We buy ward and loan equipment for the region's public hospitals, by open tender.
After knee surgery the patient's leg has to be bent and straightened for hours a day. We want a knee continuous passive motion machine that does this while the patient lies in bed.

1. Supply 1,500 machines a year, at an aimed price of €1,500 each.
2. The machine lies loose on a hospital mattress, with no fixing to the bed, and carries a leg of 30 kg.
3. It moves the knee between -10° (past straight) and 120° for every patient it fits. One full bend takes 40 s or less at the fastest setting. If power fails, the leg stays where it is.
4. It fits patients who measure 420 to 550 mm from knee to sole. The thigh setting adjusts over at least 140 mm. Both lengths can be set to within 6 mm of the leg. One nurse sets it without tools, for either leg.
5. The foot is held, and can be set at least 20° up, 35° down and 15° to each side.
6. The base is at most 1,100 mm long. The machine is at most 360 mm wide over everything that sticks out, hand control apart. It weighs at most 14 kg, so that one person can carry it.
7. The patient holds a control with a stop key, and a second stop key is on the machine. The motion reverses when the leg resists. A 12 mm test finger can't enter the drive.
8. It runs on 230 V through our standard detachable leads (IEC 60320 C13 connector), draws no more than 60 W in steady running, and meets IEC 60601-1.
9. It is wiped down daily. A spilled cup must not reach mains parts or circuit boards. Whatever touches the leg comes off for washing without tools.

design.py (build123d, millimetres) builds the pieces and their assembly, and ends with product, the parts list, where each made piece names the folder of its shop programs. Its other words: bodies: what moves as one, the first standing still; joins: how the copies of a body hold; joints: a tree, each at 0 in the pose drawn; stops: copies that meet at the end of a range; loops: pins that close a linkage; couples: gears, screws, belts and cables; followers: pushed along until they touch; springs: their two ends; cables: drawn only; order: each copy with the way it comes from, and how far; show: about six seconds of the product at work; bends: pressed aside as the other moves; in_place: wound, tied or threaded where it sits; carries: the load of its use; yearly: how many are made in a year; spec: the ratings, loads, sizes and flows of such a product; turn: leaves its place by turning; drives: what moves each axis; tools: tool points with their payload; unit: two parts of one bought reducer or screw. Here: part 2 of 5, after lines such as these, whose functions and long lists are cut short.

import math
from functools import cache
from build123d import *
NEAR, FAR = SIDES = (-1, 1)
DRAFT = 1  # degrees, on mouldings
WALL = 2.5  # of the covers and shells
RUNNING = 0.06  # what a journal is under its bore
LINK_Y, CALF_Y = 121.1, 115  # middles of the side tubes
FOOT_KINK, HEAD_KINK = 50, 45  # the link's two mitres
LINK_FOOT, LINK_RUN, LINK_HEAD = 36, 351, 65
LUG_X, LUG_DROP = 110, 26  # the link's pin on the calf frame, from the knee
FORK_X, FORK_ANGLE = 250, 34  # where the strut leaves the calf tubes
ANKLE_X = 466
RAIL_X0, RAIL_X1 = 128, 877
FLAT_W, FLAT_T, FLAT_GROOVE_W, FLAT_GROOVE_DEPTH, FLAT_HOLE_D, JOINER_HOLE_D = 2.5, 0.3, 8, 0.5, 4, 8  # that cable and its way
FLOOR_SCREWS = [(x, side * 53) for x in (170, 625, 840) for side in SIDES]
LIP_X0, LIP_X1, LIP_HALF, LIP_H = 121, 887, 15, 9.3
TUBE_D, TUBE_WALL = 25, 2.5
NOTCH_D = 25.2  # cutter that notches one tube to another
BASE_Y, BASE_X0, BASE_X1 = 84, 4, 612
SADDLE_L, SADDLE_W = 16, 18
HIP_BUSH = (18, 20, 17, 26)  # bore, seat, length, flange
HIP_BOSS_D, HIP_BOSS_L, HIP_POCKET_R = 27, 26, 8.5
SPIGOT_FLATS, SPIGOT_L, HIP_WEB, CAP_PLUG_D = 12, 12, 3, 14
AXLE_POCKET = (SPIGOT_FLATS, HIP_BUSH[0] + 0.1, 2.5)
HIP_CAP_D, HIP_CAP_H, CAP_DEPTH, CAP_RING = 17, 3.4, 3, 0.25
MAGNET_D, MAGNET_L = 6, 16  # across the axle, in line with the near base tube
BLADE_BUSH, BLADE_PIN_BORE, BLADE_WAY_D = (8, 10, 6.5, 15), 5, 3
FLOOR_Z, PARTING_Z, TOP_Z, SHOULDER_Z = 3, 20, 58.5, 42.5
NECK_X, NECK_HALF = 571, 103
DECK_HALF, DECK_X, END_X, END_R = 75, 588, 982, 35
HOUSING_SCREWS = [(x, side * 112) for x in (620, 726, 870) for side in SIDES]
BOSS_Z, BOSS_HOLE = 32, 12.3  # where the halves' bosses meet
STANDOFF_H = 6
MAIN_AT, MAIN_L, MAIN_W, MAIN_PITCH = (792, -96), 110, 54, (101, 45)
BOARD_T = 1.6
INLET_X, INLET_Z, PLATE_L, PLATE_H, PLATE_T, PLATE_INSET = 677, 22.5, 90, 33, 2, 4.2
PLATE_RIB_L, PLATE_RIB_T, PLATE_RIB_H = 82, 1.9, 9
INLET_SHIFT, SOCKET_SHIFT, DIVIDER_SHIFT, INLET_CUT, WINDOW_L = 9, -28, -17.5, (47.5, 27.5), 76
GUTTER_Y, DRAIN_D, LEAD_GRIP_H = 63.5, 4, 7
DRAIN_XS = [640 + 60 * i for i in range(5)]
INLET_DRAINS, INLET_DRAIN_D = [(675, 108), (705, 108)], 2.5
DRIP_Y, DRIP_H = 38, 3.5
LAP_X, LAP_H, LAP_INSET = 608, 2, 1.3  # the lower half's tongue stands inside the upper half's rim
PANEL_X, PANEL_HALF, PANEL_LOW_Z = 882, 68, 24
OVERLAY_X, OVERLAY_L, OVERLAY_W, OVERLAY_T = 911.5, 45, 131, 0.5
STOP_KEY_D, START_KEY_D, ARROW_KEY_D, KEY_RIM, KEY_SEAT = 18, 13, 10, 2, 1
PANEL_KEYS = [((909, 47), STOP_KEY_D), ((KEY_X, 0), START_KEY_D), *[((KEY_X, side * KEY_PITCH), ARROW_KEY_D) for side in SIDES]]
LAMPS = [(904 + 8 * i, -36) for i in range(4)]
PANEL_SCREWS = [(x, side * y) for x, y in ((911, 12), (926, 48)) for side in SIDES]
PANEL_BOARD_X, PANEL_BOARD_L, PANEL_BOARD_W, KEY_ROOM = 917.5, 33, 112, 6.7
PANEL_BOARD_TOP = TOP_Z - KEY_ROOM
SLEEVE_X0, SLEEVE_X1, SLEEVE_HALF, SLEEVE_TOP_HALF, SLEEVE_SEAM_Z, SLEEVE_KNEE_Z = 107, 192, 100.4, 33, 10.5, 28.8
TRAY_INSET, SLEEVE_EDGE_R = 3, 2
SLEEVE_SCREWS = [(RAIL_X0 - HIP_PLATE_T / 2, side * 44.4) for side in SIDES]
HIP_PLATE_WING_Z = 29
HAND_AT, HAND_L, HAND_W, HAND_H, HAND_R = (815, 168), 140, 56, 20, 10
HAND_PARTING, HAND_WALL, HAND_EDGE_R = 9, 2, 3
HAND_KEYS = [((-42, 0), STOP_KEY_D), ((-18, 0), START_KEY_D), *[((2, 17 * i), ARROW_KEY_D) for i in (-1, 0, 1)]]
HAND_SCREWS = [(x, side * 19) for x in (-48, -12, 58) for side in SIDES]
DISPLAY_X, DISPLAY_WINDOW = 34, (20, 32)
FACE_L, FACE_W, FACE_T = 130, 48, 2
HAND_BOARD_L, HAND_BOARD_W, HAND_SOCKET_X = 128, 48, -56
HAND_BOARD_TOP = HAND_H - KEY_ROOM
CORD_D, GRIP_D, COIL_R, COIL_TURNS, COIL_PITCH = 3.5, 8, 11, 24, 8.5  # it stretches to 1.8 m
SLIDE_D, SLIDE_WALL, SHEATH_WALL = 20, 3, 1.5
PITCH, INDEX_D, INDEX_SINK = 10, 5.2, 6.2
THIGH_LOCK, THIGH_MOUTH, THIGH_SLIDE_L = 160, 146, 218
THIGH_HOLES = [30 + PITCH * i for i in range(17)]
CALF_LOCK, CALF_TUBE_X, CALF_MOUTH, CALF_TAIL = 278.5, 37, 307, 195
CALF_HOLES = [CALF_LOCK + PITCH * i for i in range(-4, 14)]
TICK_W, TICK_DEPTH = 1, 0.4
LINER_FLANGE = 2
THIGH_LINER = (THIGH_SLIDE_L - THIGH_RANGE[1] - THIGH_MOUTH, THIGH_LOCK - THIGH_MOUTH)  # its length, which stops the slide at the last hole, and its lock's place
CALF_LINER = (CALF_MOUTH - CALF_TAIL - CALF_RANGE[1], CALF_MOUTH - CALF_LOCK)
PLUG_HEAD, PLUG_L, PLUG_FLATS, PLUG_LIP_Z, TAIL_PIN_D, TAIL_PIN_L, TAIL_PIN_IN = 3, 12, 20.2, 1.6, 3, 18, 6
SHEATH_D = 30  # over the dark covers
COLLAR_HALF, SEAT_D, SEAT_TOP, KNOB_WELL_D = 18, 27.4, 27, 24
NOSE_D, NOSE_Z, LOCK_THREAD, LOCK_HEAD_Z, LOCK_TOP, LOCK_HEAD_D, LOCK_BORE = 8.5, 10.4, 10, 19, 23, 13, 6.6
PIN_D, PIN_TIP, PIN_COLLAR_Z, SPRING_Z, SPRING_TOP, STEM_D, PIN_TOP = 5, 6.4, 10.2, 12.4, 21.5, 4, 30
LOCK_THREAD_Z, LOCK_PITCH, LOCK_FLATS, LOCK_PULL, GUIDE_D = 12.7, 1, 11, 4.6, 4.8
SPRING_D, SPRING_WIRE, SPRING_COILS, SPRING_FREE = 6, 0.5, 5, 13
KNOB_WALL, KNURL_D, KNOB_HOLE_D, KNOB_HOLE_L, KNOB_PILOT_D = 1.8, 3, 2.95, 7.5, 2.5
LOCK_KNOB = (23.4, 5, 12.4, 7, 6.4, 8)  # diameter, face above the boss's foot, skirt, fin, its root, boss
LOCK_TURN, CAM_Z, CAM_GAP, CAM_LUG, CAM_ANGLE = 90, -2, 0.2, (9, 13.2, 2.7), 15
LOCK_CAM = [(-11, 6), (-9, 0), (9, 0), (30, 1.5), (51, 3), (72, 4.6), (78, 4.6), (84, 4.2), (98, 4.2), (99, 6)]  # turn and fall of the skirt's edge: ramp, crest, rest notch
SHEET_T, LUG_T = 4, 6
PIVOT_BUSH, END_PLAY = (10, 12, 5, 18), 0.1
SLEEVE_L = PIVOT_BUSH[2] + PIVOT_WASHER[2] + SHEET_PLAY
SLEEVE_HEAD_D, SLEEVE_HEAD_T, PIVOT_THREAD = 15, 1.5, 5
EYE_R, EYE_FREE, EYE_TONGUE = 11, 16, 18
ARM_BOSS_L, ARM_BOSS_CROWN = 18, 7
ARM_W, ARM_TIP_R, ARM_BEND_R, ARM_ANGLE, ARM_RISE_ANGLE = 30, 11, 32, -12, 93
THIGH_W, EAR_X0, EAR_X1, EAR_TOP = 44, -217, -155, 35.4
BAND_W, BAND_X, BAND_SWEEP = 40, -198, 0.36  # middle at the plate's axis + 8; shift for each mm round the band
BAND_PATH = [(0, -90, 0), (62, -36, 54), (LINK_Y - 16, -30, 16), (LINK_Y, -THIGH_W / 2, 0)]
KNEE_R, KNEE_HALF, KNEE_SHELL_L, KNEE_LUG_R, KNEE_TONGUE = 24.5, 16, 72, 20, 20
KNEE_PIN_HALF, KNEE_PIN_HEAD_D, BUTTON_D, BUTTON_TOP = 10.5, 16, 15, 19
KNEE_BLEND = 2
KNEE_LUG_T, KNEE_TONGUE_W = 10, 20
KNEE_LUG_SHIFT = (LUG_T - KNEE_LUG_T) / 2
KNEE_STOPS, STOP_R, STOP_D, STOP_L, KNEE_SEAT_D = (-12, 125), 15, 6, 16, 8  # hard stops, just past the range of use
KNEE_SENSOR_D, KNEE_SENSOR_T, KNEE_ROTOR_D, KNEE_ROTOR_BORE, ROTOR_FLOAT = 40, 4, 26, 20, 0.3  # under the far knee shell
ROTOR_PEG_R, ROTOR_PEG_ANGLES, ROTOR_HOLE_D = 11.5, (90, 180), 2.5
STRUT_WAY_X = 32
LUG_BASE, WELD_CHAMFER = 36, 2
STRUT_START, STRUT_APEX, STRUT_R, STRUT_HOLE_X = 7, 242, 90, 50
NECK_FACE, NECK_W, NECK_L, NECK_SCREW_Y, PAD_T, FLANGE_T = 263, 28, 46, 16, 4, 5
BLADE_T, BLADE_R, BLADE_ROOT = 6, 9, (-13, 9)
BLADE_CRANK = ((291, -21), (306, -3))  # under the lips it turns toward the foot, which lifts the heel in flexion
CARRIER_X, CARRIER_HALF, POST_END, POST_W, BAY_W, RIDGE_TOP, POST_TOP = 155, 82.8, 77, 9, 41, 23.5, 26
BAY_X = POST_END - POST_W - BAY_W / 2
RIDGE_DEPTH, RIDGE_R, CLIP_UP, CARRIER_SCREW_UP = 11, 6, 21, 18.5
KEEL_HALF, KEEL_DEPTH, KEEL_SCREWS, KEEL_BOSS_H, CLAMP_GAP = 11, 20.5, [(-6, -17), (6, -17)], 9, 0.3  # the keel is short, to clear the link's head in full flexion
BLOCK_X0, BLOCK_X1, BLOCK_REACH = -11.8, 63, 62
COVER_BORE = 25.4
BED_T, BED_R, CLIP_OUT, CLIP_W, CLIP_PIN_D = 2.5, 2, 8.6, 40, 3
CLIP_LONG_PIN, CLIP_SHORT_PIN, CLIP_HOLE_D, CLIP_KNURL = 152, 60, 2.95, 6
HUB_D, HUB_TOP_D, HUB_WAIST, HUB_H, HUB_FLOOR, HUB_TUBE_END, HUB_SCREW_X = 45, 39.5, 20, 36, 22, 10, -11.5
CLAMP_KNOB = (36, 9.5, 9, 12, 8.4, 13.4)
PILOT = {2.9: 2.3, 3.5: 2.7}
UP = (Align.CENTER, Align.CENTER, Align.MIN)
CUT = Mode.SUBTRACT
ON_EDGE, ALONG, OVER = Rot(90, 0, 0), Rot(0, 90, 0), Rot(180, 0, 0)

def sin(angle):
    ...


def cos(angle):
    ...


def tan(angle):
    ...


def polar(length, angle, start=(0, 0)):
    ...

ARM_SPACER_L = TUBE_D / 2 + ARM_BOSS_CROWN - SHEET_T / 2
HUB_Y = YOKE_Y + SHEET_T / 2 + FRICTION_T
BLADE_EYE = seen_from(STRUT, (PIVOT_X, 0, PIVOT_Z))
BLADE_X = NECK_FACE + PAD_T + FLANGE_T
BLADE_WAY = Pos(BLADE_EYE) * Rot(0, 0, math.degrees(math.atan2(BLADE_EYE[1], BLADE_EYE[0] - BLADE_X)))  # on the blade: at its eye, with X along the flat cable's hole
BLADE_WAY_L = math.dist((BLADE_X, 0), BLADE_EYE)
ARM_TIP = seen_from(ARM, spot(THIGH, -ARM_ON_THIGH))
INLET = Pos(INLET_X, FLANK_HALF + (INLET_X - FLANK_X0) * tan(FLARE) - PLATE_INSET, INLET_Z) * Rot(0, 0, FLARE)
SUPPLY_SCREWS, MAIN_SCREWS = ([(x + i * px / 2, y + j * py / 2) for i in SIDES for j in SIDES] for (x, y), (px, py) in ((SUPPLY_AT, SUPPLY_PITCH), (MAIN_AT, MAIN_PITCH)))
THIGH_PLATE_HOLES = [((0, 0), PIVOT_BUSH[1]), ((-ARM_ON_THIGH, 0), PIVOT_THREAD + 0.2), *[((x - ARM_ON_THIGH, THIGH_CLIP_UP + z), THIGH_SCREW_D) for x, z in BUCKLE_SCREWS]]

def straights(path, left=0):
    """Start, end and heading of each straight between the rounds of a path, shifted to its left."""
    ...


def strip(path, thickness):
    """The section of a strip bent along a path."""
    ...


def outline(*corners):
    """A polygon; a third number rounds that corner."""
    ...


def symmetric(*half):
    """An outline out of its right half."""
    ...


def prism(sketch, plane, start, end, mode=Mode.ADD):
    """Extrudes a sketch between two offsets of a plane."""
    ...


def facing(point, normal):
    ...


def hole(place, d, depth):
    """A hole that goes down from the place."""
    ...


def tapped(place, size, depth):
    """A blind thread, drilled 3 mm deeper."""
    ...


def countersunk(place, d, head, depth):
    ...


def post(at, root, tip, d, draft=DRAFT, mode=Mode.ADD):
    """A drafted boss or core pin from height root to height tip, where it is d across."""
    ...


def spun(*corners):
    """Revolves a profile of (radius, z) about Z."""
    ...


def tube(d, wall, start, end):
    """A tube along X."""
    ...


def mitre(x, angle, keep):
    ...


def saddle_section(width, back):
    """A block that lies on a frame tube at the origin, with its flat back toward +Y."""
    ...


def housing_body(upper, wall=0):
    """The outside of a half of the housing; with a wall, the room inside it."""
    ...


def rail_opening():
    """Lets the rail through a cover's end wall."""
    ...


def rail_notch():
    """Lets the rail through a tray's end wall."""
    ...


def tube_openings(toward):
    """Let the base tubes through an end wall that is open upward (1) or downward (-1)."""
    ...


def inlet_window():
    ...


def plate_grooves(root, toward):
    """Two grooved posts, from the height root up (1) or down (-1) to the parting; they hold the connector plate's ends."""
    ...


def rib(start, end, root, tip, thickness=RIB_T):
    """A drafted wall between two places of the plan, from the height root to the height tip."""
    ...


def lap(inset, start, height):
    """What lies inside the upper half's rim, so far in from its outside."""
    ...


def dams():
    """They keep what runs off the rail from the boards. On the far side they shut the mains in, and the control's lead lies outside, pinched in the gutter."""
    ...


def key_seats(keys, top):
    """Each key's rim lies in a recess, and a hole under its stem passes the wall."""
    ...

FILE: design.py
def make_upper_housing():
    roof = TOP_Z - WALL
    with BuildPart() as bosses:
        for at in HOUSING_SCREWS:
            post(at, TOP_Z, BOSS_Z, 7)
        add(plate_grooves(SHOULDER_Z + WALL, -1))
        add(housing_body(True, WALL / 2), mode=Mode.INTERSECT)
    with BuildPart() as housing:
        add(housing_body(True))
        add(housing_body(True, WALL), mode=CUT)
        split(bisect_by=Plane.XY.offset(PARTING_Z))
        add(bosses.part)
        add(lap(LAP_INSET, LAP_X - 0.5, LAP_H), mode=CUT)
        for side in SIDES:  # what creeps under the roof drips off here
            rib((DECK_X + 4, side * DRIP_Y), (RAIL_X1 - 2, side * DRIP_Y), roof + 0.5, roof - DRIP_H)
        for at in HOUSING_SCREWS:
            post(at, BOSS_Z, BOSS_Z + BOSS_HOLE, PILOT[3.5] - 0.1, 0.55, CUT)
        prism(rail_opening(), Plane.YZ, NECK_X - 1, NECK_X + 6, CUT)
        prism(tube_openings(-1), Plane.YZ, NECK_X - 1, BASE_X1, CUT)
        with Locations((NECK_X - 1, 0, roof - 1)):
            Box(LIP_X1 - NECK_X + 1.3, 2 * LIP_HALF + 0.6, 2 * WALL, align=(Align.MIN, Align.CENTER, Align.MIN), mode=CUT)
        prism(inlet_window(), Plane(INLET * Rot(90, 0, 0)), -10, 0, CUT)
        for at in PANEL_SCREWS:  # the panel's bosses pass through these, and its board sits on them
            post(at, roof + 0.5, PANEL_BOARD_TOP, 9.6)
            post(at, TOP_Z, PANEL_BOARD_TOP, 6.2, mode=CUT)
        key_seats(PANEL_KEYS, TOP_Z)
        for at in LAMPS:
            hole(Pos(*at, TOP_Z), 5, WALL)
    return housing.part


def make_lower_housing():
    """Its floor is shut under the boards, and drained beside the rail; the few watts that are lost inside leave by the walls and the rail."""
    floor = FLOOR_Z + WALL
    with BuildPart() as housing:
        add(housing_body(False))
        split(bisect_by=Plane.XY.offset(PARTING_Z), keep=Keep.BOTTOM)
        add(lap(LAP_INSET + 0.1, LAP_X, LAP_H - 0.2))
        add(housing_body(False, WALL), mode=CUT)
        prism(rail_notch(), Plane.YZ, NECK_X - 1, NECK_X + 6, CUT)
        prism(tube_openings(1), Plane.YZ, NECK_X - 1, BASE_X1 + 1, CUT)
        prism(inlet_window(), Plane(INLET * Rot(90, 0, 0)), -10, 0, CUT)
        add(plate_grooves(floor - 0.5, 1))
        for at in HOUSING_SCREWS:
            post(at, floor - 0.5, BOSS_Z, 11)
            post(at, FLOOR_Z, BOSS_Z - WALL, 7.2, mode=CUT)
            hole(Pos(*at, BOSS_Z), 3.8, WALL)
        for at in SUPPLY_SCREWS + MAIN_SCREWS:
            post(at, floor - 0.5, floor + STANDOFF_H, 5.8)
            hole(Pos(*at, floor + STANDOFF_H), PILOT[2.9], STANDOFF_H + 1)
        for at in FLOOR_SCREWS[2:]:
            hole(Pos(*at, floor), 4.5, WALL)
        add(dams())
        for at, d in [((x, side * GUTTER_Y), DRAIN_D) for x in DRAIN_XS for side in SIDES] + [(at, INLET_DRAIN_D) for at in INLET_DRAINS]:
            hole(Pos(*at, floor), d, WALL)
    return housing.part


def panel_profile(out):
    """The side view of the housing's nose, grown by out."""
    return outline((PANEL_X - 20, 0), (END_X + out + PARTING_Z * tan(1.5), 0), (END_X + out - (TOP_Z - PARTING_Z + out) * tan(1.5), TOP_Z + out, END_R + out), (PANEL_X - 20, TOP_Z + out))


def make_panel():
    top = TOP_Z + WALL
    with BuildPart() as panel:
        with BuildSketch(Plane.XY.offset(PANEL_LOW_Z)):
            add(outline((PANEL_X, -PANEL_HALF - 0.5, 4), (END_X + 10, -PANEL_HALF - 0.5), (END_X + 10, PANEL_HALF + 0.5), (PANEL_X, PANEL_HALF + 0.5, 4)))
        extrude(amount=top, taper=DRAFT)
        prism(panel_profile(WALL), Plane.XZ, -2 * PANEL_HALF, 2 * PANEL_HALF, Mode.INTERSECT)
        prism(panel_profile(0), Plane.XZ, -2 * PANEL_HALF, 2 * PANEL_HALF, CUT)
        with Locations((LIP_X1 + 0.3, 0, TOP_Z)):  # the lips end in this notch
            Box(PANEL_HALF, 2 * LIP_HALF + 0.6, WALL, align=(Align.MAX, Align.CENTER, Align.MIN), mode=CUT)
        with BuildSketch(Plane.XY.offset(top)):
            with Locations((OVERLAY_X, 0)):
                RectangleRounded(OVERLAY_L + 0.4, OVERLAY_W + 0.4, 2.2)
        extrude(amount=-OVERLAY_T, mode=CUT)
        for at in PANEL_SCREWS:
            post(at, TOP_Z + 0.5, PANEL_BOARD_TOP + 0.1, 5.8)
            hole(Pos(*at, TOP_Z + 0.5), PILOT[2.9], 8)
        for at, d in PANEL_KEYS:
            hole(Pos(*at, top), d + 0.4, WALL)
        for at in LAMPS:
            hole(Pos(*at, top), 3, WALL)
    return panel.part


def make_overlay():
    """The film is clear over the lamps."""
    with BuildPart() as overlay:
        with BuildSketch():
            RectangleRounded(OVERLAY_L, OVERLAY_W, 2)
            for (x, y), d in PANEL_KEYS:
                with Locations((x - OVERLAY_X, y)):
                    Circle(d / 2 + 0.2, mode=CUT)
        extrude(amount=OVERLAY_T)
    return overlay.part


def silicone_key(d):
    """The panel squeezes its rim by a fifth, as a seal; its stem stands 0.4 over the switch on the board."""
    rim, cap = d / 2 + KEY_RIM, d / 2
    with BuildPart() as key:
        spun((0, -0.2), (2, -0.2), (2.1, 2.4), (cap - 1.3, 2.4), (cap - 1.2, 0), (rim, 0), (rim, 1.25), (cap, 1.25), (cap - 0.1, 4, 0.8), (0, 4))
    return key.part


def make_stop_key():
    return silicone_key(STOP_KEY_D)


def make_start_key():
    return silicone_key(START_KEY_D)


def make_arrow_key():
    return silicone_key(ARROW_KEY_D)


def sleeve_body(wall=0):
    with BuildSketch() as section:
        lean = tan(1.5)
        add(symmetric((SLEEVE_HALF + 8 * lean, SLEEVE_SEAM_Z - 8), (SLEEVE_HALF - (SLEEVE_KNEE_Z - SLEEVE_SEAM_Z) * lean, SLEEVE_KNEE_Z, 17), (SLEEVE_TOP_HALF, TOP_Z, 8)))
        if wall:
            offset(amount=-wall, kind=Kind.INTERSECTION)
    slope = TOP_Z * tan(DRAFT)
    with BuildPart() as body:
        prism(section.sketch, Plane.YZ, SLEEVE_X0 - 1, SLEEVE_X1 + 1)
        ends = outline((SLEEVE_X0 + wall, 0), (SLEEVE_X1 - wall, 0), (SLEEVE_X1 - wall - slope, TOP_Z + 1), (SLEEVE_X0 + wall + slope, TOP_Z + 1))
        prism(ends, Plane.XZ, -2 * SLEEVE_HALF, 2 * SLEEVE_HALF, Mode.INTERSECT)
        if not wall:
            fillet([e for n in (0, -1) for e in body.faces().sort_by(Axis.X)[n].edges() if e.center().Z > SLEEVE_SEAM_Z], SLEEVE_EDGE_R)
    return body.part


def make_sleeve_cover():
    with BuildPart() as cover:
        add(sleeve_body())
        add(sleeve_body(WALL), mode=CUT)
        split(bisect_by=Plane.XY.offset(SLEEVE_SEAM_Z))
        prism(tube_openings(-1), Plane.YZ, SLEEVE_X0 - 1, SLEEVE_X1 + 1, CUT)
        prism(rail_opening(), Plane.YZ, SLEEVE_X1 - 5, SLEEVE_X1 + 1, CUT)
        with Locations((LIP_X0 - 0.3, 0, TOP_Z - WALL - 1)):
            Box(SLEEVE_X1, 2 * LIP_HALF + 0.6, 2 * WALL, align=(Align.MIN, Align.CENTER, Align.MIN), mode=CUT)
        for at in SLEEVE_SCREWS:
            post(at, 52, HIP_PLATE_WING_Z, 5.8)
            post(at, HIP_PLATE_WING_Z, 49, PILOT[2.9] - 0.2, 0.5, CUT)
    return cover.part


def tray_body(wall=0):
    with BuildPart() as body:
        with BuildSketch(Plane.XY.offset(SLEEVE_SEAM_Z)):
            with Locations(((SLEEVE_X0 + SLEEVE_X1) / 2, 0)):
                RectangleRounded(SLEEVE_X1 - SLEEVE_X0 - 2 * (TRAY_INSET + wall), 2 * (SLEEVE_HALF - TRAY_INSET - wall), 4.5 - wall)
        extrude(amount=FLOOR_Z + wall - SLEEVE_SEAM_Z, taper=1.5)
    return body.part


def make_sleeve_tray():
    floor = FLOOR_Z + WALL
    with BuildPart() as tray:
        add(tray_body())
        add(tray_body(WALL), mode=CUT)
        prism(tube_openings(1), Plane.YZ, SLEEVE_X0, SLEEVE_X1, CUT)
        prism(rail_notch(), Plane.YZ, RAIL_X0, SLEEVE_X1, CUT)
        for at in FLOOR_SCREWS[:2]:
            hole(Pos(*at, floor), 4.5, WALL)
        for at in SLEEVE_SCREWS:
            hole(Pos(*at, floor), 3.2, WALL)
    return tray.part


def make_connector_plate():
    """A rib behind each long edge carries the plug's push and pull to the grooves; a third parts the mains from the control's socket."""
    with BuildPart() as plate:
        with BuildSketch():
            RectangleRounded(PLATE_L, PLATE_H, 1)
            with Locations((INLET_SHIFT, 0)):
                RectangleRounded(*INLET_CUT, 1.5, mode=CUT)  # IEC 60320 C14 inlet with switch
            with Locations((SOCKET_SHIFT, 0)):
                Circle(12.2 / 2, mode=CUT)  # GX12 socket
        extrude(amount=PLATE_T)
        with BuildSketch():
            with Locations(*[(0, side * (PLATE_H - PLATE_RIB_T) / 2) for side in SIDES]):
                Rectangle(PLATE_RIB_L, PLATE_RIB_T)
            with Locations((DIVIDER_SHIFT, 0)):
                Rectangle(PLATE_RIB_T, PLATE_H)
        extrude(amount=-PLATE_RIB_H, taper=0.6)
    return plate.part


def bare_board(length, width, holes):
    with BuildPart() as board:
        with BuildSketch():
            RectangleRounded(length, width, 2)
            with Locations(*holes):
                Circle(3.2 / 2, mode=CUT)
        extrude(amount=BOARD_T)
    return board.part


MAIN_HOLES = [(x - MAIN_AT[0], y - MAIN_AT[1]) for x, y in MAIN_SCREWS]
PANEL_BOARD_HOLES = [(x - PANEL_BOARD_X, y) for x, y in PANEL_SCREWS]


def make_main_board():
    return bare_board(MAIN_L, MAIN_W, MAIN_HOLES)


def make_panel_board():
    return bare_board(PANEL_BOARD_L, PANEL_BOARD_W, PANEL_BOARD_HOLES)


# ---------------------------------------------------------------- hand control


def hand_body(face, wall=0):
    """The outside of one shell, from the parting to the height of its face; with a wall, the room inside it."""
    toward = math.copysign(1, face - HAND_PARTING)
    with BuildPart() as body:
        with BuildSketch(Plane.XY.offset(HAND_PARTING)):
            RectangleRounded(HAND_L - 2 * wall, HAND_W - 2 * wall, HAND_R - wall)
        extrude(amount=abs(face - HAND_PARTING) - wall, dir=(0, 0, toward), taper=1.5)
        fillet(body.edges().group_by(Axis.Z)[-1 if toward > 0 else 0], HAND_EDGE_R - wall)
    return body.part


def cord_way():
    with BuildPart() as way:
        with Locations((-HAND_L / 2, 0, HAND_PARTING)):
            Cylinder(GRIP_D / 2, 4 * HAND_WALL, rotation=(0, 90, 0))
    return way.part


def make_hand_front():
    with BuildPart() as front:
        add(hand_body(HAND_H))
        add(hand_body(HAND_H, HAND_WALL), mode=CUT)
        add(cord_way(), mode=CUT)
        for at in HAND_SCREWS:
            post(at, HAND_H - 1, HAND_BOARD_TOP, 5.8)
            post(at, HAND_BOARD_TOP, HAND_H - 0.8, PILOT[2.9] - 0.05, 0.55, CUT)
        key_seats(HAND_KEYS, HAND_H)
        with BuildSketch(Plane.XY.offset(HAND_H)):
            with Locations((DISPLAY_X, 0)):
                RectangleRounded(*DISPLAY_WINDOW, 2)
        extrude(amount=-HAND_WALL, mode=CUT)
    return front.part


def make_hand_back():
    """Its screws clamp the board between the bosses of both shells."""
    under = HAND_BOARD_TOP - BOARD_T
    with BuildPart() as back:
        add(hand_body(0))
        add(hand_body(0, HAND_WALL), mode=CUT)
        add(cord_way(), mode=CUT)
        for at in HAND_SCREWS:
            post(at, 1, under, 9)
            post(at, 0, under - WALL, 5.8, mode=CUT)
            hole(Pos(*at, under), 3.2, WALL)
    return back.part


def make_hand_face():
    """A clear plate over the display, which also squeezes the keys' rims."""
    with BuildPart() as face:
        with BuildSketch():
            RectangleRounded(FACE_L, FACE_W, HAND_R / 2 + 1)
            for at, d in HAND_KEYS:
                with Locations(at):
                    Circle(d / 2 + 0.2, mode=CUT)
        extrude(amount=FACE_T)
    return face.part


def make_hand_board():
    return bare_board(HAND_BOARD_L, HAND_BOARD_W, HAND_SCREWS)


# ---------------------------------------------------------------- long links


def make_hip_axle():
    """Two flats at each end key both links to it."""
    shoulder, journal, flat = LINK_Y - HIP_BOSS_L / 2, (HIP_BUSH[0] - RUNNING) / 2, (SPIGOT_FLATS - RUNNING) / 2
    end = shoulder + SPIGOT_L - 0.5
    with BuildPart() as axle:
        Cylinder(journal, 2 * end)
        chamfer(axle.edges().filter_by(GeomType.CIRCLE), 0.8)
        with Locations(*[(i * (flat + 2), 0, j * (shoulder + SPIGOT_L / 2)) for i in SIDES for j in SIDES]):
            Box(4, 2 * journal, SPIGOT_L, mode=CUT)
        for side in SIDES:
            tapped(facing((0, 0, side * end), (0, 0, side)), 6, 15)
        hole(facing((journal, 0, BASE_Y), (1, 0, 0)), MAGNET_D + 0.1, 2 * journal)
    return axle.part


def make_hip_boss():
    """The link's foot stands in the pocket, which looks along X."""
    radius, half, plug = HIP_BOSS_D / 2, HIP_BOSS_L / 2, CAP_PLUG_D / 2
    web = SPIGOT_L - half
    with BuildPart() as boss:
        spun((3.3, -half), (radius - 0.5, -half), (radius, 0.5 - half), (radius, half - 1), (radius - 1, half), (plug + 0.5, half), (plug, half - 0.5), (plug, web + HIP_WEB), (3.3, web + HIP_WEB))
        with BuildSketch(Plane.XY.offset(-half)):
            RectangleRounded(*AXLE_POCKET)
        extrude(amount=SPIGOT_L, mode=CUT)
        chamfer(boss.faces().sort_by(Axis.Z)[0].inner_wires()[0].edges(), 0.5)
        hole(facing((radius, 0, 0), (1, 0, 0)), SLIDE_D + 0.2, radius - HIP_POCKET_R)
    return boss.part


def cap_profile(head, height, plug, depth, edge):
    """A hollow, soft cap on a plug that goes below z = 0; a ring round the plug grips the hole."""
    wall, tight = 1.3, plug / 2 + 0.03
    return [(plug / 2 - wall, -depth), (plug / 2 - 0.3, -depth), (plug / 2 + CAP_RING, 1.2 - depth), (tight, 2 - depth), (tight, 0), *([(head / 2, 0)] if head > plug else []),
            (head / 2 - 0.1, height, edge), (0, height), (0, height - wall), (plug / 2 - wall - 0.2, height - wall, edge / 2)]


def make_hip_cap():
    with BuildPart() as cap:
        spun(*cap_profile(HIP_CAP_D, HIP_CAP_H, CAP_PLUG_D, CAP_DEPTH, 3))
    return cap.part


def make_link_foot():
    with BuildPart() as foot:
        tube(SLIDE_D, SLIDE_WALL, HIP_POCKET_R, LINK_FOOT + SLIDE_D)
        mitre(LINK_FOOT, -FOOT_KINK / 2, Keep.BOTTOM)
    return foot.part


def index_holes(places, side):
    """The lock's holes on the outer side, and the scale's ticks on top."""
    for x in places:
        countersunk(facing((x, side * SLIDE_D / 2, 0), (0, side, 0)), INDEX_D, INDEX_SINK, SLIDE_D / 2)
    with Locations(*[(x, 0, SLIDE_D / 2) for x in places]):
        Box(TICK_W, SLIDE_D, 2 * TICK_DEPTH, mode=CUT)


def make_thigh_slide(side):
    with BuildPart() as slide:
        tube(SLIDE_D, SLIDE_WALL, -SLIDE_D, THIGH_SLIDE_L)
        mitre(0, FOOT_KINK / 2, Keep.TOP)
        index_holes(THIGH_HOLES, side)
        hole(Pos(THIGH_SLIDE_L - TAIL_PIN_IN, 0, SLIDE_D / 2), TAIL_PIN_D, SLIDE_D)
    return slide.part


def make_near_thigh_slide():
    return make_thigh_slide(NEAR)


def make_far_thigh_slide():
    return make_thigh_slide(FAR)


def make_link_tube(side):
    with BuildPart() as link:
        tube(TUBE_D, SHEATH_WALL, THIGH_MOUTH, LINK_RUN + TUBE_D)
        mitre(LINK_RUN, HEAD_KINK / 2, Keep.BOTTOM)
        hole(facing((THIGH_LOCK, side * TUBE_D / 2, 0), (0, side, 0)), NOSE_D + 0.1, TUBE_D / 2)
    return link.part


def make_near_link_tube():
    return make_link_tube(NEAR)


def make_far_link_tube():
    return make_link_tube(FAR)


def make_link_head():
    end = LINK_HEAD - EYE_FREE
    with BuildPart() as head:
        tube(TUBE_D, SHEATH_WALL, -TUBE_D, end)
        mitre(0, -HEAD_KINK / 2, Keep.TOP)
        with BuildSketch(Plane.XY.offset(-TUBE_D)):  # slot for the eye
            with Locations((end, 0)):
                SlotCenterToCenter(2 * EYE_TONGUE, SHEET_T + 0.2)
        extrude(amount=2 * TUBE_D, mode=CUT)
    return head.part


def make_link_eye():
    half = TUBE_D / 2
    with BuildPart() as eye:
        with BuildSketch():
            add(outline((0, -EYE_R), (0, EYE_R), (-EYE_FREE, half), (-EYE_FREE - EYE_TONGUE, half, 1), (-EYE_FREE - EYE_TONGUE, -half, 1), (-EYE_FREE, -half)))
            Circle(EYE_R)
            Circle(PIVOT_BUSH[1] / 2, mode=CUT)
        extrude(amount=SHEET_T / 2, both=True)
    return eye.part


def make_arm_boss():
    back = TUBE_D / 2 + ARM_BOSS_CROWN
    with BuildPart() as boss:
        prism(saddle_section(SADDLE_W, back), Plane.XY, -ARM_BOSS_L / 2, ARM_BOSS_L / 2)
        hole(facing((0, back, 0), (0, 1, 0)), PIVOT_THREAD, back)
    return boss.part


def telescope_liner(length, lock):
    bore, seat, flange = SLIDE_D / 2 + 0.1, (TUBE_D - RUNNING) / 2 - SHEATH_WALL, TUBE_D / 2 - 0.1
    with BuildPart() as liner:
        spun((bore + 0.5, LINER_FLANGE), (bore, LINER_FLANGE - 0.5), (bore, -length), (seat - 0.2, -length), (seat, 0.6 - length), (seat, 0), (flange, 0), (flange, LINER_FLANGE))
        hole(facing((TUBE_D / 2, 0, -lock), (1, 0, 0)), NOSE_D + 0.1, TUBE_D / 2)
    return liner.part


def make_liner():
    return telescope_liner(*THIGH_LINER)


def make_calf_liner():
    return telescope_liner(*CALF_LINER)


def make_tail_plug(drilled=True):
    """Pinned in the inner tube; its head guides that tube on four lands, which pass between the welds, and stops it at the liner. One shuts the calf's magnet in, between its lip and its pin."""
    head, plug = TUBE_D / 2 - SHEATH_WALL - 0.15, SLIDE_D / 2 - SLIDE_WALL - 0.15
    with BuildPart() as stop:
        spun((5, -PLUG_L), (plug - 0.5, -PLUG_L), (plug - 0.1, 1 - PLUG_L), (plug, 0), (head, 0), (head, PLUG_HEAD - 0.5), (head - 0.5, PLUG_HEAD), (3.5, PLUG_HEAD), (3.5, PLUG_LIP_Z), (4.8, PLUG_LIP_Z))
        Box(PLUG_FLATS, PLUG_FLATS, 2 * PLUG_L, mode=Mode.INTERSECT)
        if drilled:
            hole(facing((plug, 0, -TAIL_PIN_IN), (1, 0, 0)), TAIL_PIN_D + 0.2, 2 * plug)
    return stop.part


def lock_seat():
    """The well in which a lock's knob sits, the two lugs on which its cams ride, and the boss for its body, about Z."""
    inner, outer, width = CAM_LUG
    with BuildPart() as lugs:
        for side in SIDES:
            pad(side * inner, side * outer, -width / 2, width / 2, LOCK_TOP + CAM_Z - CAM_GAP, radius=1.2)
        fillet(lugs.edges().group_by(Axis.Z)[-1], 0.7)
        split(bisect_by=Plane.XY.offset(3))
    with BuildPart() as seat:
        with BuildSketch(Plane.XY.offset(3)):
            Ellipse(17.3, 14.4)
        with BuildSketch(Plane.XY.offset(SEAT_TOP)):
            Ellipse(SEAT_D / 2 + 0.01, SEAT_D / 2)
        loft()
        post((0, 0), SEAT_TOP, 3, KNOB_WELL_D - 0.4, mode=CUT)
        post((0, 0), 3, LOCK_HEAD_Z, LOCK_THREAD + 5)
        add(lugs.part, rotation=(0, 0, CAM_ANGLE))
    return seat.part


def collar_bore():
    with BuildPart() as bore:
        with BuildSketch(Plane.YZ.offset(WALL - 0.5 - COLLAR_HALF)):
            Circle(TUBE_D / 2 + 0.05)
        extrude(amount=2 * COLLAR_HALF, taper=-0.55)
    return bore.part


def make_collar(tapped_hole=LOCK_THREAD, depth=LOCK_HEAD_Z):
    with BuildPart() as collar:
        Cylinder(SHEATH_D / 2, 2 * COLLAR_HALF, rotation=(0, 90, 0))
        add(lock_seat())
        add(collar_bore(), mode=CUT)
        Cylinder(SLIDE_D / 2 + 0.3, 2 * COLLAR_HALF, rotation=(0, 90, 0), mode=CUT)
        hole(Pos(0, 0, LOCK_HEAD_Z), tapped_hole, depth)
    return collar.part

def make_lock_body():
    nose, thread, head, bore, stem = NOSE_D / 2, LOCK_THREAD / 2, LOCK_HEAD_D / 2, LOCK_BORE / 2, STEM_D / 2 + 0.1
    with BuildPart() as body:
        spun((bore, NOSE_Z), (nose - 0.3, NOSE_Z), (nose, NOSE_Z + 0.3), (nose, LOCK_THREAD_Z), (thread, LOCK_THREAD_Z + 0.75), (thread, LOCK_HEAD_Z - 1.5), (nose, LOCK_HEAD_Z - 1.5), (nose, LOCK_HEAD_Z),
             (head, LOCK_HEAD_Z), (head, LOCK_TOP), (stem, LOCK_TOP), (stem, SPRING_TOP), (bore, SPRING_TOP))
        with Locations(*[(side * (LOCK_FLATS / 2 + 1), 0, LOCK_HEAD_Z) for side in SIDES]):  # for a socket wrench
            Box(2, LOCK_HEAD_D, LOCK_TOP, align=UP, mode=CUT)
    return body.part


def make_lock_pin():
    """The spring's guide ends in a shoulder, which stops the pull; the knob is pressed on its knurled top, against the stem's end."""
    tip, collar, guide, stem, shoulder = PIN_D / 2, LOCK_BORE / 2 - 0.1, GUIDE_D / 2, STEM_D / 2, SPRING_TOP - LOCK_PULL
    with BuildPart() as pin:
        spun((0, PIN_TIP), (tip - 0.6, PIN_TIP), (tip, PIN_TIP + 0.6), (tip, PIN_COLLAR_Z), (collar, PIN_COLLAR_Z), (collar, SPRING_Z), (guide, SPRING_Z), (guide, shoulder),
             (stem, shoulder), (stem, LOCK_TOP), (KNURL_D / 2, LOCK_TOP), (KNURL_D / 2, PIN_TOP - 0.4), (KNURL_D / 2 - 0.4, PIN_TOP), (0, PIN_TOP))
    return pin.part


def make_lock_spring():
    """The room of its coils; it holds the pin in with 2.6 N, and takes 5.6 N to pull."""
    with BuildPart() as spring:
        Cylinder(SPRING_D / 2, SPRING_TOP - SPRING_Z, align=UP)
        Cylinder(SPRING_D / 2 - SPRING_WIRE, SPRING_TOP - SPRING_Z, align=UP, mode=CUT)
    return spring.part


def knob_hollow(d, face, fin, root, boss):
    """The rooms inside a knob's fin, on both sides of its boss."""
    near, far = boss / 2 + 0.4, d / 2 - KNOB_WALL - 1.5
    with BuildPart() as hollow:
        with BuildSketch(Plane.XY.offset(face - KNOB_WALL)):
            with Locations(*[(side * (near + far) / 2, 0) for side in SIDES]):
                RectangleRounded(far - near, root - 2 * KNOB_WALL, 1)
        extrude(amount=fin - 1, taper=3)
    return hollow.part


def finned_knob(d, face, skirt, fin, root, boss):
    """A disc with a skirt, a hollow fin along X, and a boss that stands on z = 0."""
    radius, wall = d / 2, KNOB_WALL
    with BuildPart() as blade:
        prism(symmetric((root / 2 + 1.5, face - 1), (root / 2, face + 1), (root / 2 - 1, face + fin, 1.2)), Plane.YZ, -radius, radius)
        post((0, 0), face - 1, face + fin, d - 4, 7, Mode.INTERSECT)
    with BuildPart() as knob:
        spun((0, face), (radius - 0.2, face, 0.8), (radius, face - skirt), (radius - wall + 0.3, face - skirt), (radius - wall, face - wall), (0, face - wall))
        add(blade.part)
        add(knob_hollow(d, face, fin, root, boss), mode=CUT)
        post((0, 0), face - wall + 0.3, 0, boss)
    return knob.part


def lock_cams():
    """What is cut from the lock knob's skirt to leave its two face cams."""
    middle, foot = LOCK_KNOB[0] / 2 - 0.7, CAM_Z - 8
    with BuildPart() as cams:
        for start in (CAM_ANGLE + 90, CAM_ANGLE + 270):
            loft([(Rot(0, 0, start - angle) * (Plane.XZ * outline(*[(middle + 2.5 * i, z) for i, z in ((-1, foot), (1, foot), (1, CAM_Z - fall), (-1, CAM_Z - fall))]))).face()
                  for angle, fall in LOCK_CAM], ruled=True)
    return cams.part


def make_lock_knob(drilled=True):
    """A quarter turn draws the pin, and a notch keeps it out until the knob is turned back. It is pressed on while the pin stands on the tube between two holes."""
    with BuildPart() as knob:
        add(finned_knob(*LOCK_KNOB))
        add(lock_cams(), mode=CUT)
        hole(OVER, KNOB_PILOT_D, KNOB_HOLE_L + 2)
        if drilled:
            hole(OVER, KNOB_HOLE_D, KNOB_HOLE_L)
    return knob.part


# ---------------------------------------------------------------- thigh frame and arms


def make_pivot_sleeve():
    """Its thread-locked screw clamps it, and the bush turns on it."""
    bore, journal, head = PIVOT_THREAD / 2 + 0.1, (PIVOT_BUSH[0] - RUNNING) / 2, SLEEVE_HEAD_D / 2
    with BuildPart() as sleeve:
        spun((bore, -SLEEVE_L), (journal - 0.3, -SLEEVE_L), (journal, 0.3 - SLEEVE_L), (journal, 0), (head, 0), (head, SLEEVE_HEAD_T), (bore, SLEEVE_HEAD_T))
    return sleeve.part


def make_arm_spacer():
    with BuildPart() as spacer:
        Cylinder(SLEEVE_HEAD_D / 2, ARM_SPACER_L, align=UP)
        chamfer(spacer.edges().filter_by(GeomType.CIRCLE), 0.4)
        Hole(PIVOT_THREAD / 2)
    return spacer.part


def make_curved_arm():
    """From its pin on the link, at the origin, up and back to its pin on the thigh frame."""
    rise = ((ARM_TIP[1] * cos(ARM_ANGLE) - ARM_TIP[0] * sin(ARM_ANGLE)) / sin(ARM_RISE_ANGLE - ARM_ANGLE)) - ARM_BEND_R * tan((180 + ARM_ANGLE - ARM_RISE_ANGLE) / 2)
    centre, waist = polar(ARM_BEND_R, ARM_RISE_ANGLE + 90, polar(rise, ARM_RISE_ANGLE)), polar(30, ARM_ANGLE, ARM_TIP)
    with BuildPart() as arm:
        with BuildSketch():
            add(strip([(0, 0, 0), (*centre, ARM_BEND_R), (*waist, 0)], ARM_W))
            add(outline(*[polar(side * half, ARM_ANGLE + 90, at) for at, half, side in ((waist, ARM_W / 2, 1), (waist, ARM_W / 2, -1), (ARM_TIP, ARM_TIP_R, -1), (ARM_TIP, ARM_TIP_R, 1))]))
            for at, radius in (((0, 0), ARM_W / 2), (ARM_TIP, ARM_TIP_R)):
                with Locations(at):
                    Circle(radius)
                    Circle(PIVOT_BUSH[1] / 2, mode=CUT)
        extrude(amount=SHEET_T / 2, both=True)
    return arm.part


def band_middle(down):
    """Where along the thigh the band lies, so far round it from the plate's axis."""
    return BAND_X - BAND_SWEEP * (down + 8)


def arc_slot(radius, start, end, width):
    """A slot round the origin; its ends' centres lie at these angles."""
    with BuildSketch() as slot:
        SlotArc(Edge.make_circle(radius, start_angle=start, end_angle=end), width)
    return slot.sketch


def knee_slot():
    """The knee's stop pin runs in it."""
    return arc_slot(STOP_R, 1 - KNEE_STOPS[1], -1 - KNEE_STOPS[0], STOP_D + 0.6)


def thigh_plate():
    half, band = THIGH_W / 2, BAND_W / 2
    with BuildSketch() as side:
        add(outline((0, half), (EAR_X1, half, 4), (EAR_X1, EAR_TOP, 3), (EAR_X0, EAR_TOP, 3), (band_middle(-8) - band, 8), (band_middle(half) - band, -half), (0, -half)))
        Circle(half)
        add(knee_slot(), mode=CUT)
        for at, d in THIGH_PLATE_HOLES:
            with Locations(at):
                Circle(d / 2, mode=CUT)
    return side.sketch


def make_thigh_frame():
    """One sheet: both thigh plates, and the band that joins them under the leg."""
    half, band = THIGH_W / 2, BAND_W / 2
    runs = straights(BAND_PATH)

    def section(point, heading, down):
        return (Plane((band_middle(down), *point), x_dir=(1, 0, 0), z_dir=(0, cos(heading), sin(heading))) * outline((-band, -SHEET_T / 2), (band, -SHEET_T / 2), (band, SHEET_T / 2), (-band, SHEET_T / 2))).face()

    with BuildPart() as frame:
        prism(thigh_plate(), Plane.XZ, -LINK_Y - SHEET_T / 2, SHEET_T / 2 - LINK_Y)
        down = half
        for (start, end, heading), (_, _, below), (a, b, radius) in zip(runs[:0:-1], runs[-2::-1], BAND_PATH[-2:0:-1]):
            length, angle = math.dist(start, end), heading - below
            loft([section(end, heading, down), section(start, heading, down + length)], ruled=True)
            down += length
            arc = math.radians(angle) * radius
            loft([section(polar(radius, heading - 90 - angle * k / 6, (a, b)), heading - angle * k / 6, down + arc * k / 6) for k in range(7)])
            down += arc
        extrude(section(runs[0][1], 0, down), amount=runs[0][1][0], dir=(0, -1, 0))
        mirror(about=Plane.XZ)
        for angle in ROTOR_PEG_ANGLES:  # they drive the knee sensor
            x, z = polar(ROTOR_PEG_R, angle)
            hole(facing((x, LINK_Y + SHEET_T / 2, z), (0, 1, 0)), ROTOR_HOLE_D, SHEET_T)
    return frame.part


# ---------------------------------------------------------------- calf frame


def make_calf_tube():
    """Its lock is at +Y."""
    with BuildPart() as calf:
        tube(TUBE_D, SHEATH_WALL, CALF_TUBE_X, CALF_MOUTH)
        with BuildSketch(Plane.XY.offset(-TUBE_D)):  # slot for the knee lug
            with Locations((CALF_TUBE_X, KNEE_LUG_SHIFT)):
                SlotCenterToCenter(2 * KNEE_TONGUE, KNEE_LUG_T + 0.2)
        extrude(amount=2 * TUBE_D, mode=CUT)
        hole(facing((CALF_LOCK, TUBE_D / 2, 0), (0, 1, 0)), NOSE_D + 0.1, TUBE_D / 2)
    return calf.part


def make_knee_lug():
    """Thickened toward the inside, to give the stop pin a long seat."""
    half, end = KNEE_TONGUE_W / 2, CALF_TUBE_X + KNEE_TONGUE
    with BuildPart() as lug:
        with BuildSketch() as shape:
            Circle(KNEE_LUG_R)
            add(outline((0, -half), (end, -half, 1), (end, half, 1), (0, half)))
            fillet(shape.vertices().filter_by_position(Axis.X, 10, KNEE_LUG_R - 1), 3)
            Circle(KNEE_SEAT_D / 2, mode=CUT)
            with Locations((STOP_R, 0)):
                Circle(STOP_D / 2 - 0.01, mode=CUT)
        prism(shape.sketch, Plane.XY, LUG_T / 2 - KNEE_LUG_T, LUG_T / 2)
    return lug.part


def make_link_lug(chamfered=True):
    top = LUG_DROP - TUBE_D / 2
    with BuildPart() as lug:
        with BuildSketch():
            add(symmetric((EYE_R * cos(30), -EYE_R * sin(30)), (LUG_BASE / 2, top - 4), (LUG_BASE / 2, top)))
            Circle(EYE_R)
            Circle(PIVOT_THREAD / 2, mode=CUT)
        extrude(amount=LUG_T / 2, both=True)
        if chamfered:  # the weld is dressed flush
            chamfer(lug.edges().filter_by(Axis.X).group_by(Axis.Y)[-1], WELD_CHAMFER)
    return lug.part


def make_knee_pin():
    """Pressed into the lug up to its shoulder, which sets the thigh plate's end play."""
    seat, pin, under = KNEE_SEAT_D / 2 + 0.02, (PIVOT_BUSH[0] - RUNNING) / 2, LUG_T / 2 + SLEEVE_L
    with BuildPart() as knee:
        spun((2, -KNEE_PIN_HALF), (seat - 0.4, -KNEE_PIN_HALF), (seat, 1 - KNEE_PIN_HALF), (seat, LUG_T / 2), (pin - 0.3, LUG_T / 2), (pin, LUG_T / 2 + 0.3), (pin, under),
             (KNEE_PIN_HEAD_D / 2, under), (KNEE_PIN_HEAD_D / 2, KNEE_PIN_HALF), (2, KNEE_PIN_HALF))
    return knee.part


def make_strut():
    with BuildPart() as strut:
        with BuildLine() as path:
            FilletPolyline((STRUT_START, -CALF_Y), (STRUT_APEX, -CALF_Y), (STRUT_APEX, CALF_Y), (STRUT_START, CALF_Y), radius=STRUT_R)
        with BuildSketch(Plane.YZ.offset(STRUT_START)):
            with Locations((-CALF_Y, 0)):
                Circle(TUBE_D / 2)
                Circle(TUBE_D / 2 - TUBE_WALL, mode=CUT)
        sweep(path=path.line)
        for side in SIDES:
            with Locations((0, side * CALF_Y, 0)):
                Cylinder(NOTCH_D / 2, 5 * TUBE_D, rotation=(0, 90 - FORK_ANGLE, 0), mode=CUT)
            hole(facing((STRUT_HOLE_X, side * (CALF_Y + TUBE_D / 2), 0), (0, side, 0)), 10, TUBE_D)  # the block's shells meet in it
        hole(facing((STRUT_WAY_X, CALF_Y + TUBE_D / 2, 0), (0, 1, 0)), FLAT_HOLE_D, TUBE_D / 2)  # the flat cable runs between these two
        hole(facing((STRUT_APEX + TUBE_D / 2, 0, 0), (1, 0, 0)), JOINER_HOLE_D, TUBE_D / 2)
    return strut.part


def make_neck_saddle():
    back = NECK_FACE - STRUT_APEX
    with BuildPart() as saddle:
        prism(saddle_section(NECK_W, back), Plane.XY, -NECK_L / 2, NECK_L / 2)
        for side in SIDES:
            hole(facing((0, back, side * NECK_SCREW_Y), (0, 1, 0)), 6, back)
        hole(facing((0, back, 0), (0, 1, 0)), JOINER_HOLE_D, back)
    return saddle.part


def neck_plate(thickness):
    with BuildPart() as plate:
        with BuildSketch():
            RectangleRounded(NECK_L, NECK_W, 5)
            with Locations(*[(side * NECK_SCREW_Y, 0) for side in SIDES]):
                Circle(6.6 / 2, mode=CUT)
            Circle(FLAT_HOLE_D / 2, mode=CUT)
        extrude(amount=thickness)
    return plate.part


def make_neck_pad():
    """A spacer between the strut's saddle and the blade's flange."""
    return neck_plate(PAD_T)


def make_neck_flange():
    return neck_plate(FLANGE_T)


def make_blade(drilled=True):
    """The flat cable runs inside it, from the root to the pin."""
    root, (x, z) = BLADE_X, BLADE_EYE
    flanks = straights([(*BLADE_CRANK[0], 0), (x, z, BLADE_R), (*BLADE_CRANK[1], 0)])
    with BuildPart() as blade:
        with BuildSketch():
            add(outline((root, BLADE_ROOT[0]), (*BLADE_CRANK[0], 10), flanks[0][1], flanks[1][0], (*BLADE_CRANK[1], 10), (root, BLADE_ROOT[1])))
            with Locations(BLADE_EYE):
                Circle(BLADE_R)
                Circle(BLADE_BUSH[0] / 2, mode=CUT)
        extrude(amount=BLADE_T / 2, both=True)
        if drilled:
            hole(BLADE_WAY * Pos(BLADE_R, 0, 0) * ALONG, BLADE_WAY_D, BLADE_R + BLADE_WAY_L + 1)
    return blade.part


def half_round(d, start, end, mode=Mode.ADD):
    """The half of a cylinder along X that lies above z = 0."""
    with BuildSketch() as half:
        Circle(d / 2)
        split(bisect_by=Plane.XZ, keep=Keep.BOTTOM)
    return prism(half.sketch, Plane.YZ, start, end, mode)


def cable_groove(start, end):
    """Room for the flat cable between a calf tube and its cover."""
    with BuildPart() as groove:
        half_round(TUBE_D + 2 * FLAT_GROOVE_DEPTH, start, end)
        prism(symmetric((FLAT_GROOVE_W / 2, 0), (FLAT_GROOVE_W / 2, TUBE_D)), Plane.YZ, start, end, Mode.INTERSECT)
    return groove.part


def knee_room():
    with BuildPart() as room:
        spun((0, 0), (KNEE_R - 1.8, 0), (KNEE_R - 2.1, KNEE_HALF - 2, 0.8), (0, KNEE_HALF - 2))
        half_round(COVER_BORE, 0, KNEE_SHELL_L + 1)
    return room.part


def thigh_sweep(hand):
    """What the thigh plate passes through between the ends of the knee's range."""
    half, straight, bent = THIGH_W / 2 + 0.6, KNEE_STOPS[0] - 1, KNEE_STOPS[1] + 1
    upper, lower = polar(half, 90 + straight), polar(half, 270 + bent)
    corners = [upper, polar(half / cos(12), 102 + straight), polar(50, 102 + straight), (-50, 50), (-50, -50), polar(50, 180 + bent, lower), lower, (0, 0)]
    with BuildPart() as sweep_room:
        extrude(outline(*[(x, hand * y) for x, y in corners]), amount=LUG_T / 2 + SLEEVE_L, taper=DRAFT)
    return sweep_room.part


def make_knee_shell(hand=0):
    """The outer shells, of either hand, are open where the thigh plate swings."""
    with BuildPart() as shell:
        spun((0, 0), (KNEE_R, 0), (KNEE_R - 0.4, KNEE_HALF, 2), (0, KNEE_HALF))
        half_round(SHEATH_D, 0, KNEE_SHELL_L)
        fillet(shell.edges(Select.NEW).filter_by(lambda e: e.center().Z > 1), KNEE_BLEND)
        add(knee_room(), mode=CUT)
        post((0, 0), KNEE_HALF - 1, KNEE_PIN_HALF, BUTTON_D + 3.6)
        split(bisect_by=Plane((KNEE_SHELL_L, 0, 0), z_dir=(cos(DRAFT), 0, sin(DRAFT))), keep=Keep.BOTTOM)
        hole(Pos(0, 0, KNEE_HALF), BUTTON_D, CAP_DEPTH)
        hole(Pos(0, 0, KNEE_HALF), BUTTON_D - 4, KNEE_HALF - KNEE_PIN_HALF - 2)
        hole(Pos(0, 0, KNEE_HALF), 4.4, KNEE_HALF)
        if hand:
            add(thigh_sweep(hand), mode=CUT)
        if hand < 0:
            add(cable_groove(KNEE_SENSOR_D / 2, KNEE_SHELL_L + 1), mode=CUT)
    return shell.part


def make_inner_knee_shell():
    return make_knee_shell()


def make_near_knee_shell():
    return make_knee_shell(1)


def make_far_knee_shell():
    return make_knee_shell(-1)


def make_knee_button():
    with BuildPart() as button:
        spun(*cap_profile(BUTTON_D, BUTTON_TOP - KNEE_HALF, BUTTON_D, CAP_DEPTH, 1))
    return button.part


def pad(x0, x1, y0, y1, height, mode=Mode.ADD, radius=1.5):
    """A drafted block on z = 0."""
    with BuildSketch() as foot:
        with Locations(((x0 + x1) / 2, (y0 + y1) / 2)):
            RectangleRounded(abs(x1 - x0), abs(y1 - y0), radius)
    return extrude(foot.sketch, amount=height, taper=DRAFT, mode=mode)


def carrier_posts(wall=0):
    """The three posts between which the straps and clips lie; with a wall, the hollows in them."""
    middle = BAY_X - BAY_W / 2
    with BuildPart() as posts:
        pad(wall - middle, middle - wall, wall - 9, POST_TOP - wall, SHEATH_D / 2 + 1.2 - wall, radius=2.5 - wall)
        for side in SIDES:
            pad(side * (POST_END - POST_W + wall), side * (POST_END - wall), wall, POST_TOP - wall, SHEATH_D / 2 - 0.5 - wall, radius=2.5 - wall)
    return posts.part


def carrier_notches():
    """The link's lug passes either notch, and keeps the carrier upright."""
    with BuildPart() as notches:
        for side in SIDES:
            x = side * (CARRIER_X - LUG_X)
            pad(x - LUG_BASE / 2 - 0.5, x + LUG_BASE / 2 + 0.5, -SHEATH_D, -5, LUG_T / 2 + 0.2, radius=0.5)
    return notches.part


def carrier_ridge(depth, radius, wall=0):
    return outline((0, 0), (RIDGE_TOP - wall + 0.03 * depth, 0), (RIDGE_TOP - wall, depth - wall, radius - wall), (0, depth - wall))


def carrier_shell(depth, radius, boss):
    """The halves stand apart, so that the screws above and below the tube clamp them on it."""
    with BuildPart() as shell:
        half_round(SHEATH_D, -CARRIER_HALF, CARRIER_HALF)
        add(carrier_posts())
        prism(carrier_ridge(depth, radius), Plane.YZ, 2 - POST_END, POST_END - 2)
        pad(-KEEL_HALF, KEEL_HALF, -KEEL_DEPTH, 0, WALL, radius=3)
        for at in KEEL_SCREWS:
            post(at, 0, boss, 6.2)
        half_round(TUBE_D, -CARRIER_HALF, CARRIER_HALF, CUT)
        add(carrier_posts(2), mode=CUT)
        add(carrier_notches(), mode=CUT)
        split(bisect_by=Plane.XY.offset(CLAMP_GAP / 2))
    return shell.part


def pin_way():
    """The clips' pin passes the middle post."""
    with BuildPart() as way:
        slot = outline((CLIP_UP - 1.75, 0), (CLIP_UP + 1.75, 0), (CLIP_UP + 1.6, CLIP_OUT + 1.6, 1.5), (CLIP_UP - 1.6, CLIP_OUT + 1.6, 1.5))
        prism(slot, Plane.YZ, BAY_W / 2 - BAY_X - 0.2, BAY_X - BAY_W / 2 + 0.2)
    return way.part


def make_outer_carrier_shell(drilled=True):
    with BuildPart() as shell:
        add(carrier_shell(BED_T, BED_R, KEEL_BOSS_H))
        for at in KEEL_SCREWS:
            hole(Pos(*at, KEEL_BOSS_H - 1.4), PILOT[2.9], KEEL_BOSS_H)
        for side in SIDES:
            countersunk(Pos(side * BAY_X, CARRIER_SCREW_UP, BED_T), 3.1, 5.8, BED_T)
        add(pin_way(), mode=CUT)
        add(cable_groove(-CARRIER_HALF, CARRIER_HALF), mode=CUT)
        if drilled:
            for side in SIDES:
                hole(facing((side * POST_END, CLIP_UP, CLIP_OUT), (side, 0, 0)), CLIP_HOLE_D, POST_W)
    return shell.part


def ridge_hollows():
    with BuildPart() as hollows:
        for side in SIDES:
            pad(side * BAY_X - BAY_W / 2, side * BAY_X + BAY_W / 2, 5, RIDGE_TOP - 2.2, RIDGE_DEPTH - 3.8, radius=1)
            post((side * BAY_X, CARRIER_SCREW_UP), RIDGE_DEPTH, 0, 6.2, mode=CUT)
    return hollows.part


def make_inner_carrier_shell():
    with BuildPart() as shell:
        add(carrier_shell(RIDGE_DEPTH, RIDGE_R, WALL))
        for at in KEEL_SCREWS:
            post(at, SHEATH_D / 2, WALL, 5.8, mode=CUT)
            hole(Pos(*at, WALL), 3.1, WALL)
        add(ridge_hollows(), mode=CUT)
        for side in SIDES:
            hole(Pos(side * BAY_X, CARRIER_SCREW_UP, 8), PILOT[2.9], 8)
    return shell.part


def block_body(hand, wall=0):
    """Half of the cover over the fork, where the strut meets a calf tube."""
    half = SHEATH_D / 2 - wall
    reach = polar(BLOCK_REACH - wall, -FORK_ANGLE)
    start, end = BLOCK_X0 - bool(wall), BLOCK_X1 - wall
    corners = [(start, half), (start, -half), (-half * tan(FORK_ANGLE / 2), -half, 8 + wall), polar(half, -FORK_ANGLE - 90, reach), polar(half, 90 - FORK_ANGLE, reach), (end, -6, 25 - wall), (end, half)]
    with BuildPart() as body:
        extrude(outline(*[(x, hand * y, *r) for x, y, *r in corners]), amount=half, taper=DRAFT)
        rim = body.faces().sort_by(Axis.Z)[-1].edges()
        long_edges = [e for e in rim if BLOCK_X0 + 1 < e.center().X < BLOCK_REACH / 2]
        fillet(long_edges, half - 1.2)
    return body.part


def block_openings(hand):
    """Where the calf slide and the strut leave the cover."""
    with BuildPart() as tubes:
        with Locations((BLOCK_X1, 0, 0)):
            Cylinder(SLIDE_D / 2 + 0.3, 8, rotation=(0, 90, 0))
        with Locations(Rot(0, 0, -hand * FORK_ANGLE) * Pos(BLOCK_REACH, 0, 0)):
            Cylinder(COVER_BORE / 2, 8, rotation=(0, 90, 0))
    return tubes.part


def make_block_shell(hand, outer, tapped_hole=LOCK_THREAD):
    lock, screw, top = (CALF_LOCK - FORK_X, 0), polar(STRUT_HOLE_X, -hand * FORK_ANGLE), SHEATH_D / 2
    with BuildPart() as shell:
        add(block_body(hand))
        if outer:
            with Locations(lock):
                add(lock_seat())
        add(block_body(hand, 2.1), mode=CUT)
        add(block_openings(hand), mode=CUT)
        if outer:
            hole(Pos(*lock, LOCK_HEAD_Z), tapped_hole, LOCK_HEAD_Z)
            post(screw, top - 1.5, 0, 6)
            post(screw, 0, top - 2.5, PILOT[2.9] - 0.2, 0.6, CUT)
        else:
            post(screw, top - 1.5, 0, 9.2)
            post(screw, top, WALL, 6, mode=CUT)
            hole(Pos(*screw, WALL), 3.1, WALL)
    return shell.part


def make_near_outer_block():
    return make_block_shell(1, True)


def make_far_outer_block():
    return make_block_shell(-1, True)


def make_near_inner_block():
    return make_block_shell(-1, False)


def make_far_inner_block():
    return make_block_shell(1, False)


# ---------------------------------------------------------------- foot


def make_calf_slide(side):
    with BuildPart() as slide:
        tube(SLIDE_D, SLIDE_WALL, CALF_TAIL, ANKLE_X + HUB_TUBE_END)
        index_holes(CALF_HOLES, side)
        hole(Pos(CALF_TAIL + TAIL_PIN_IN, 0, SLIDE_D / 2), TAIL_PIN_D, SLIDE_D)
        hole(facing((ANKLE_X, side * SLIDE_D / 2, 0), (0, side, 0)), 6.2, SLIDE_D)
        hole(facing((ANKLE_X + HUB_SCREW_X, side * SLIDE_D / 2, 0), (0, side, 0)), 2.4, SLIDE_D / 2)
    return slide.part


def make_near_calf_slide():
    return make_calf_slide(NEAR)


def make_far_calf_slide():
    return make_calf_slide(FAR)


def hub_profile(waist, floor, height):
    """A cup that bears on its rim, with a well for the clamp knob."""
    radius, top, well = HUB_D / 2, HUB_TOP_D / 2, CLAMP_KNOB[0] / 2 + 0.3
    return [(radius, 0), (radius - 0.03 * waist, waist), (top + 0.5, waist + 3), (top, height), (well + 0.1, height), (well - 0.2, floor + WALL), (3.3, floor + WALL), (3.3, floor),
            (well - 0.2, floor), (radius - 3.2, min(waist, floor) - 1), (radius - 2.7, 0)]


def hub_cradle():
    """The room for the calf slide, open toward the yoke."""
    axis, half = CALF_Y - HUB_Y, SLIDE_D / 2 + 0.05
    with BuildSketch() as section:
        add(symmetric((half + 0.25, -1), (half, axis)))
        with Locations((0, axis)):
            Circle(half)
    with BuildPart() as cradle:
        prism(section.sketch, Plane.YZ, -HUB_D, HUB_TUBE_END + 0.5)
    return cradle.part
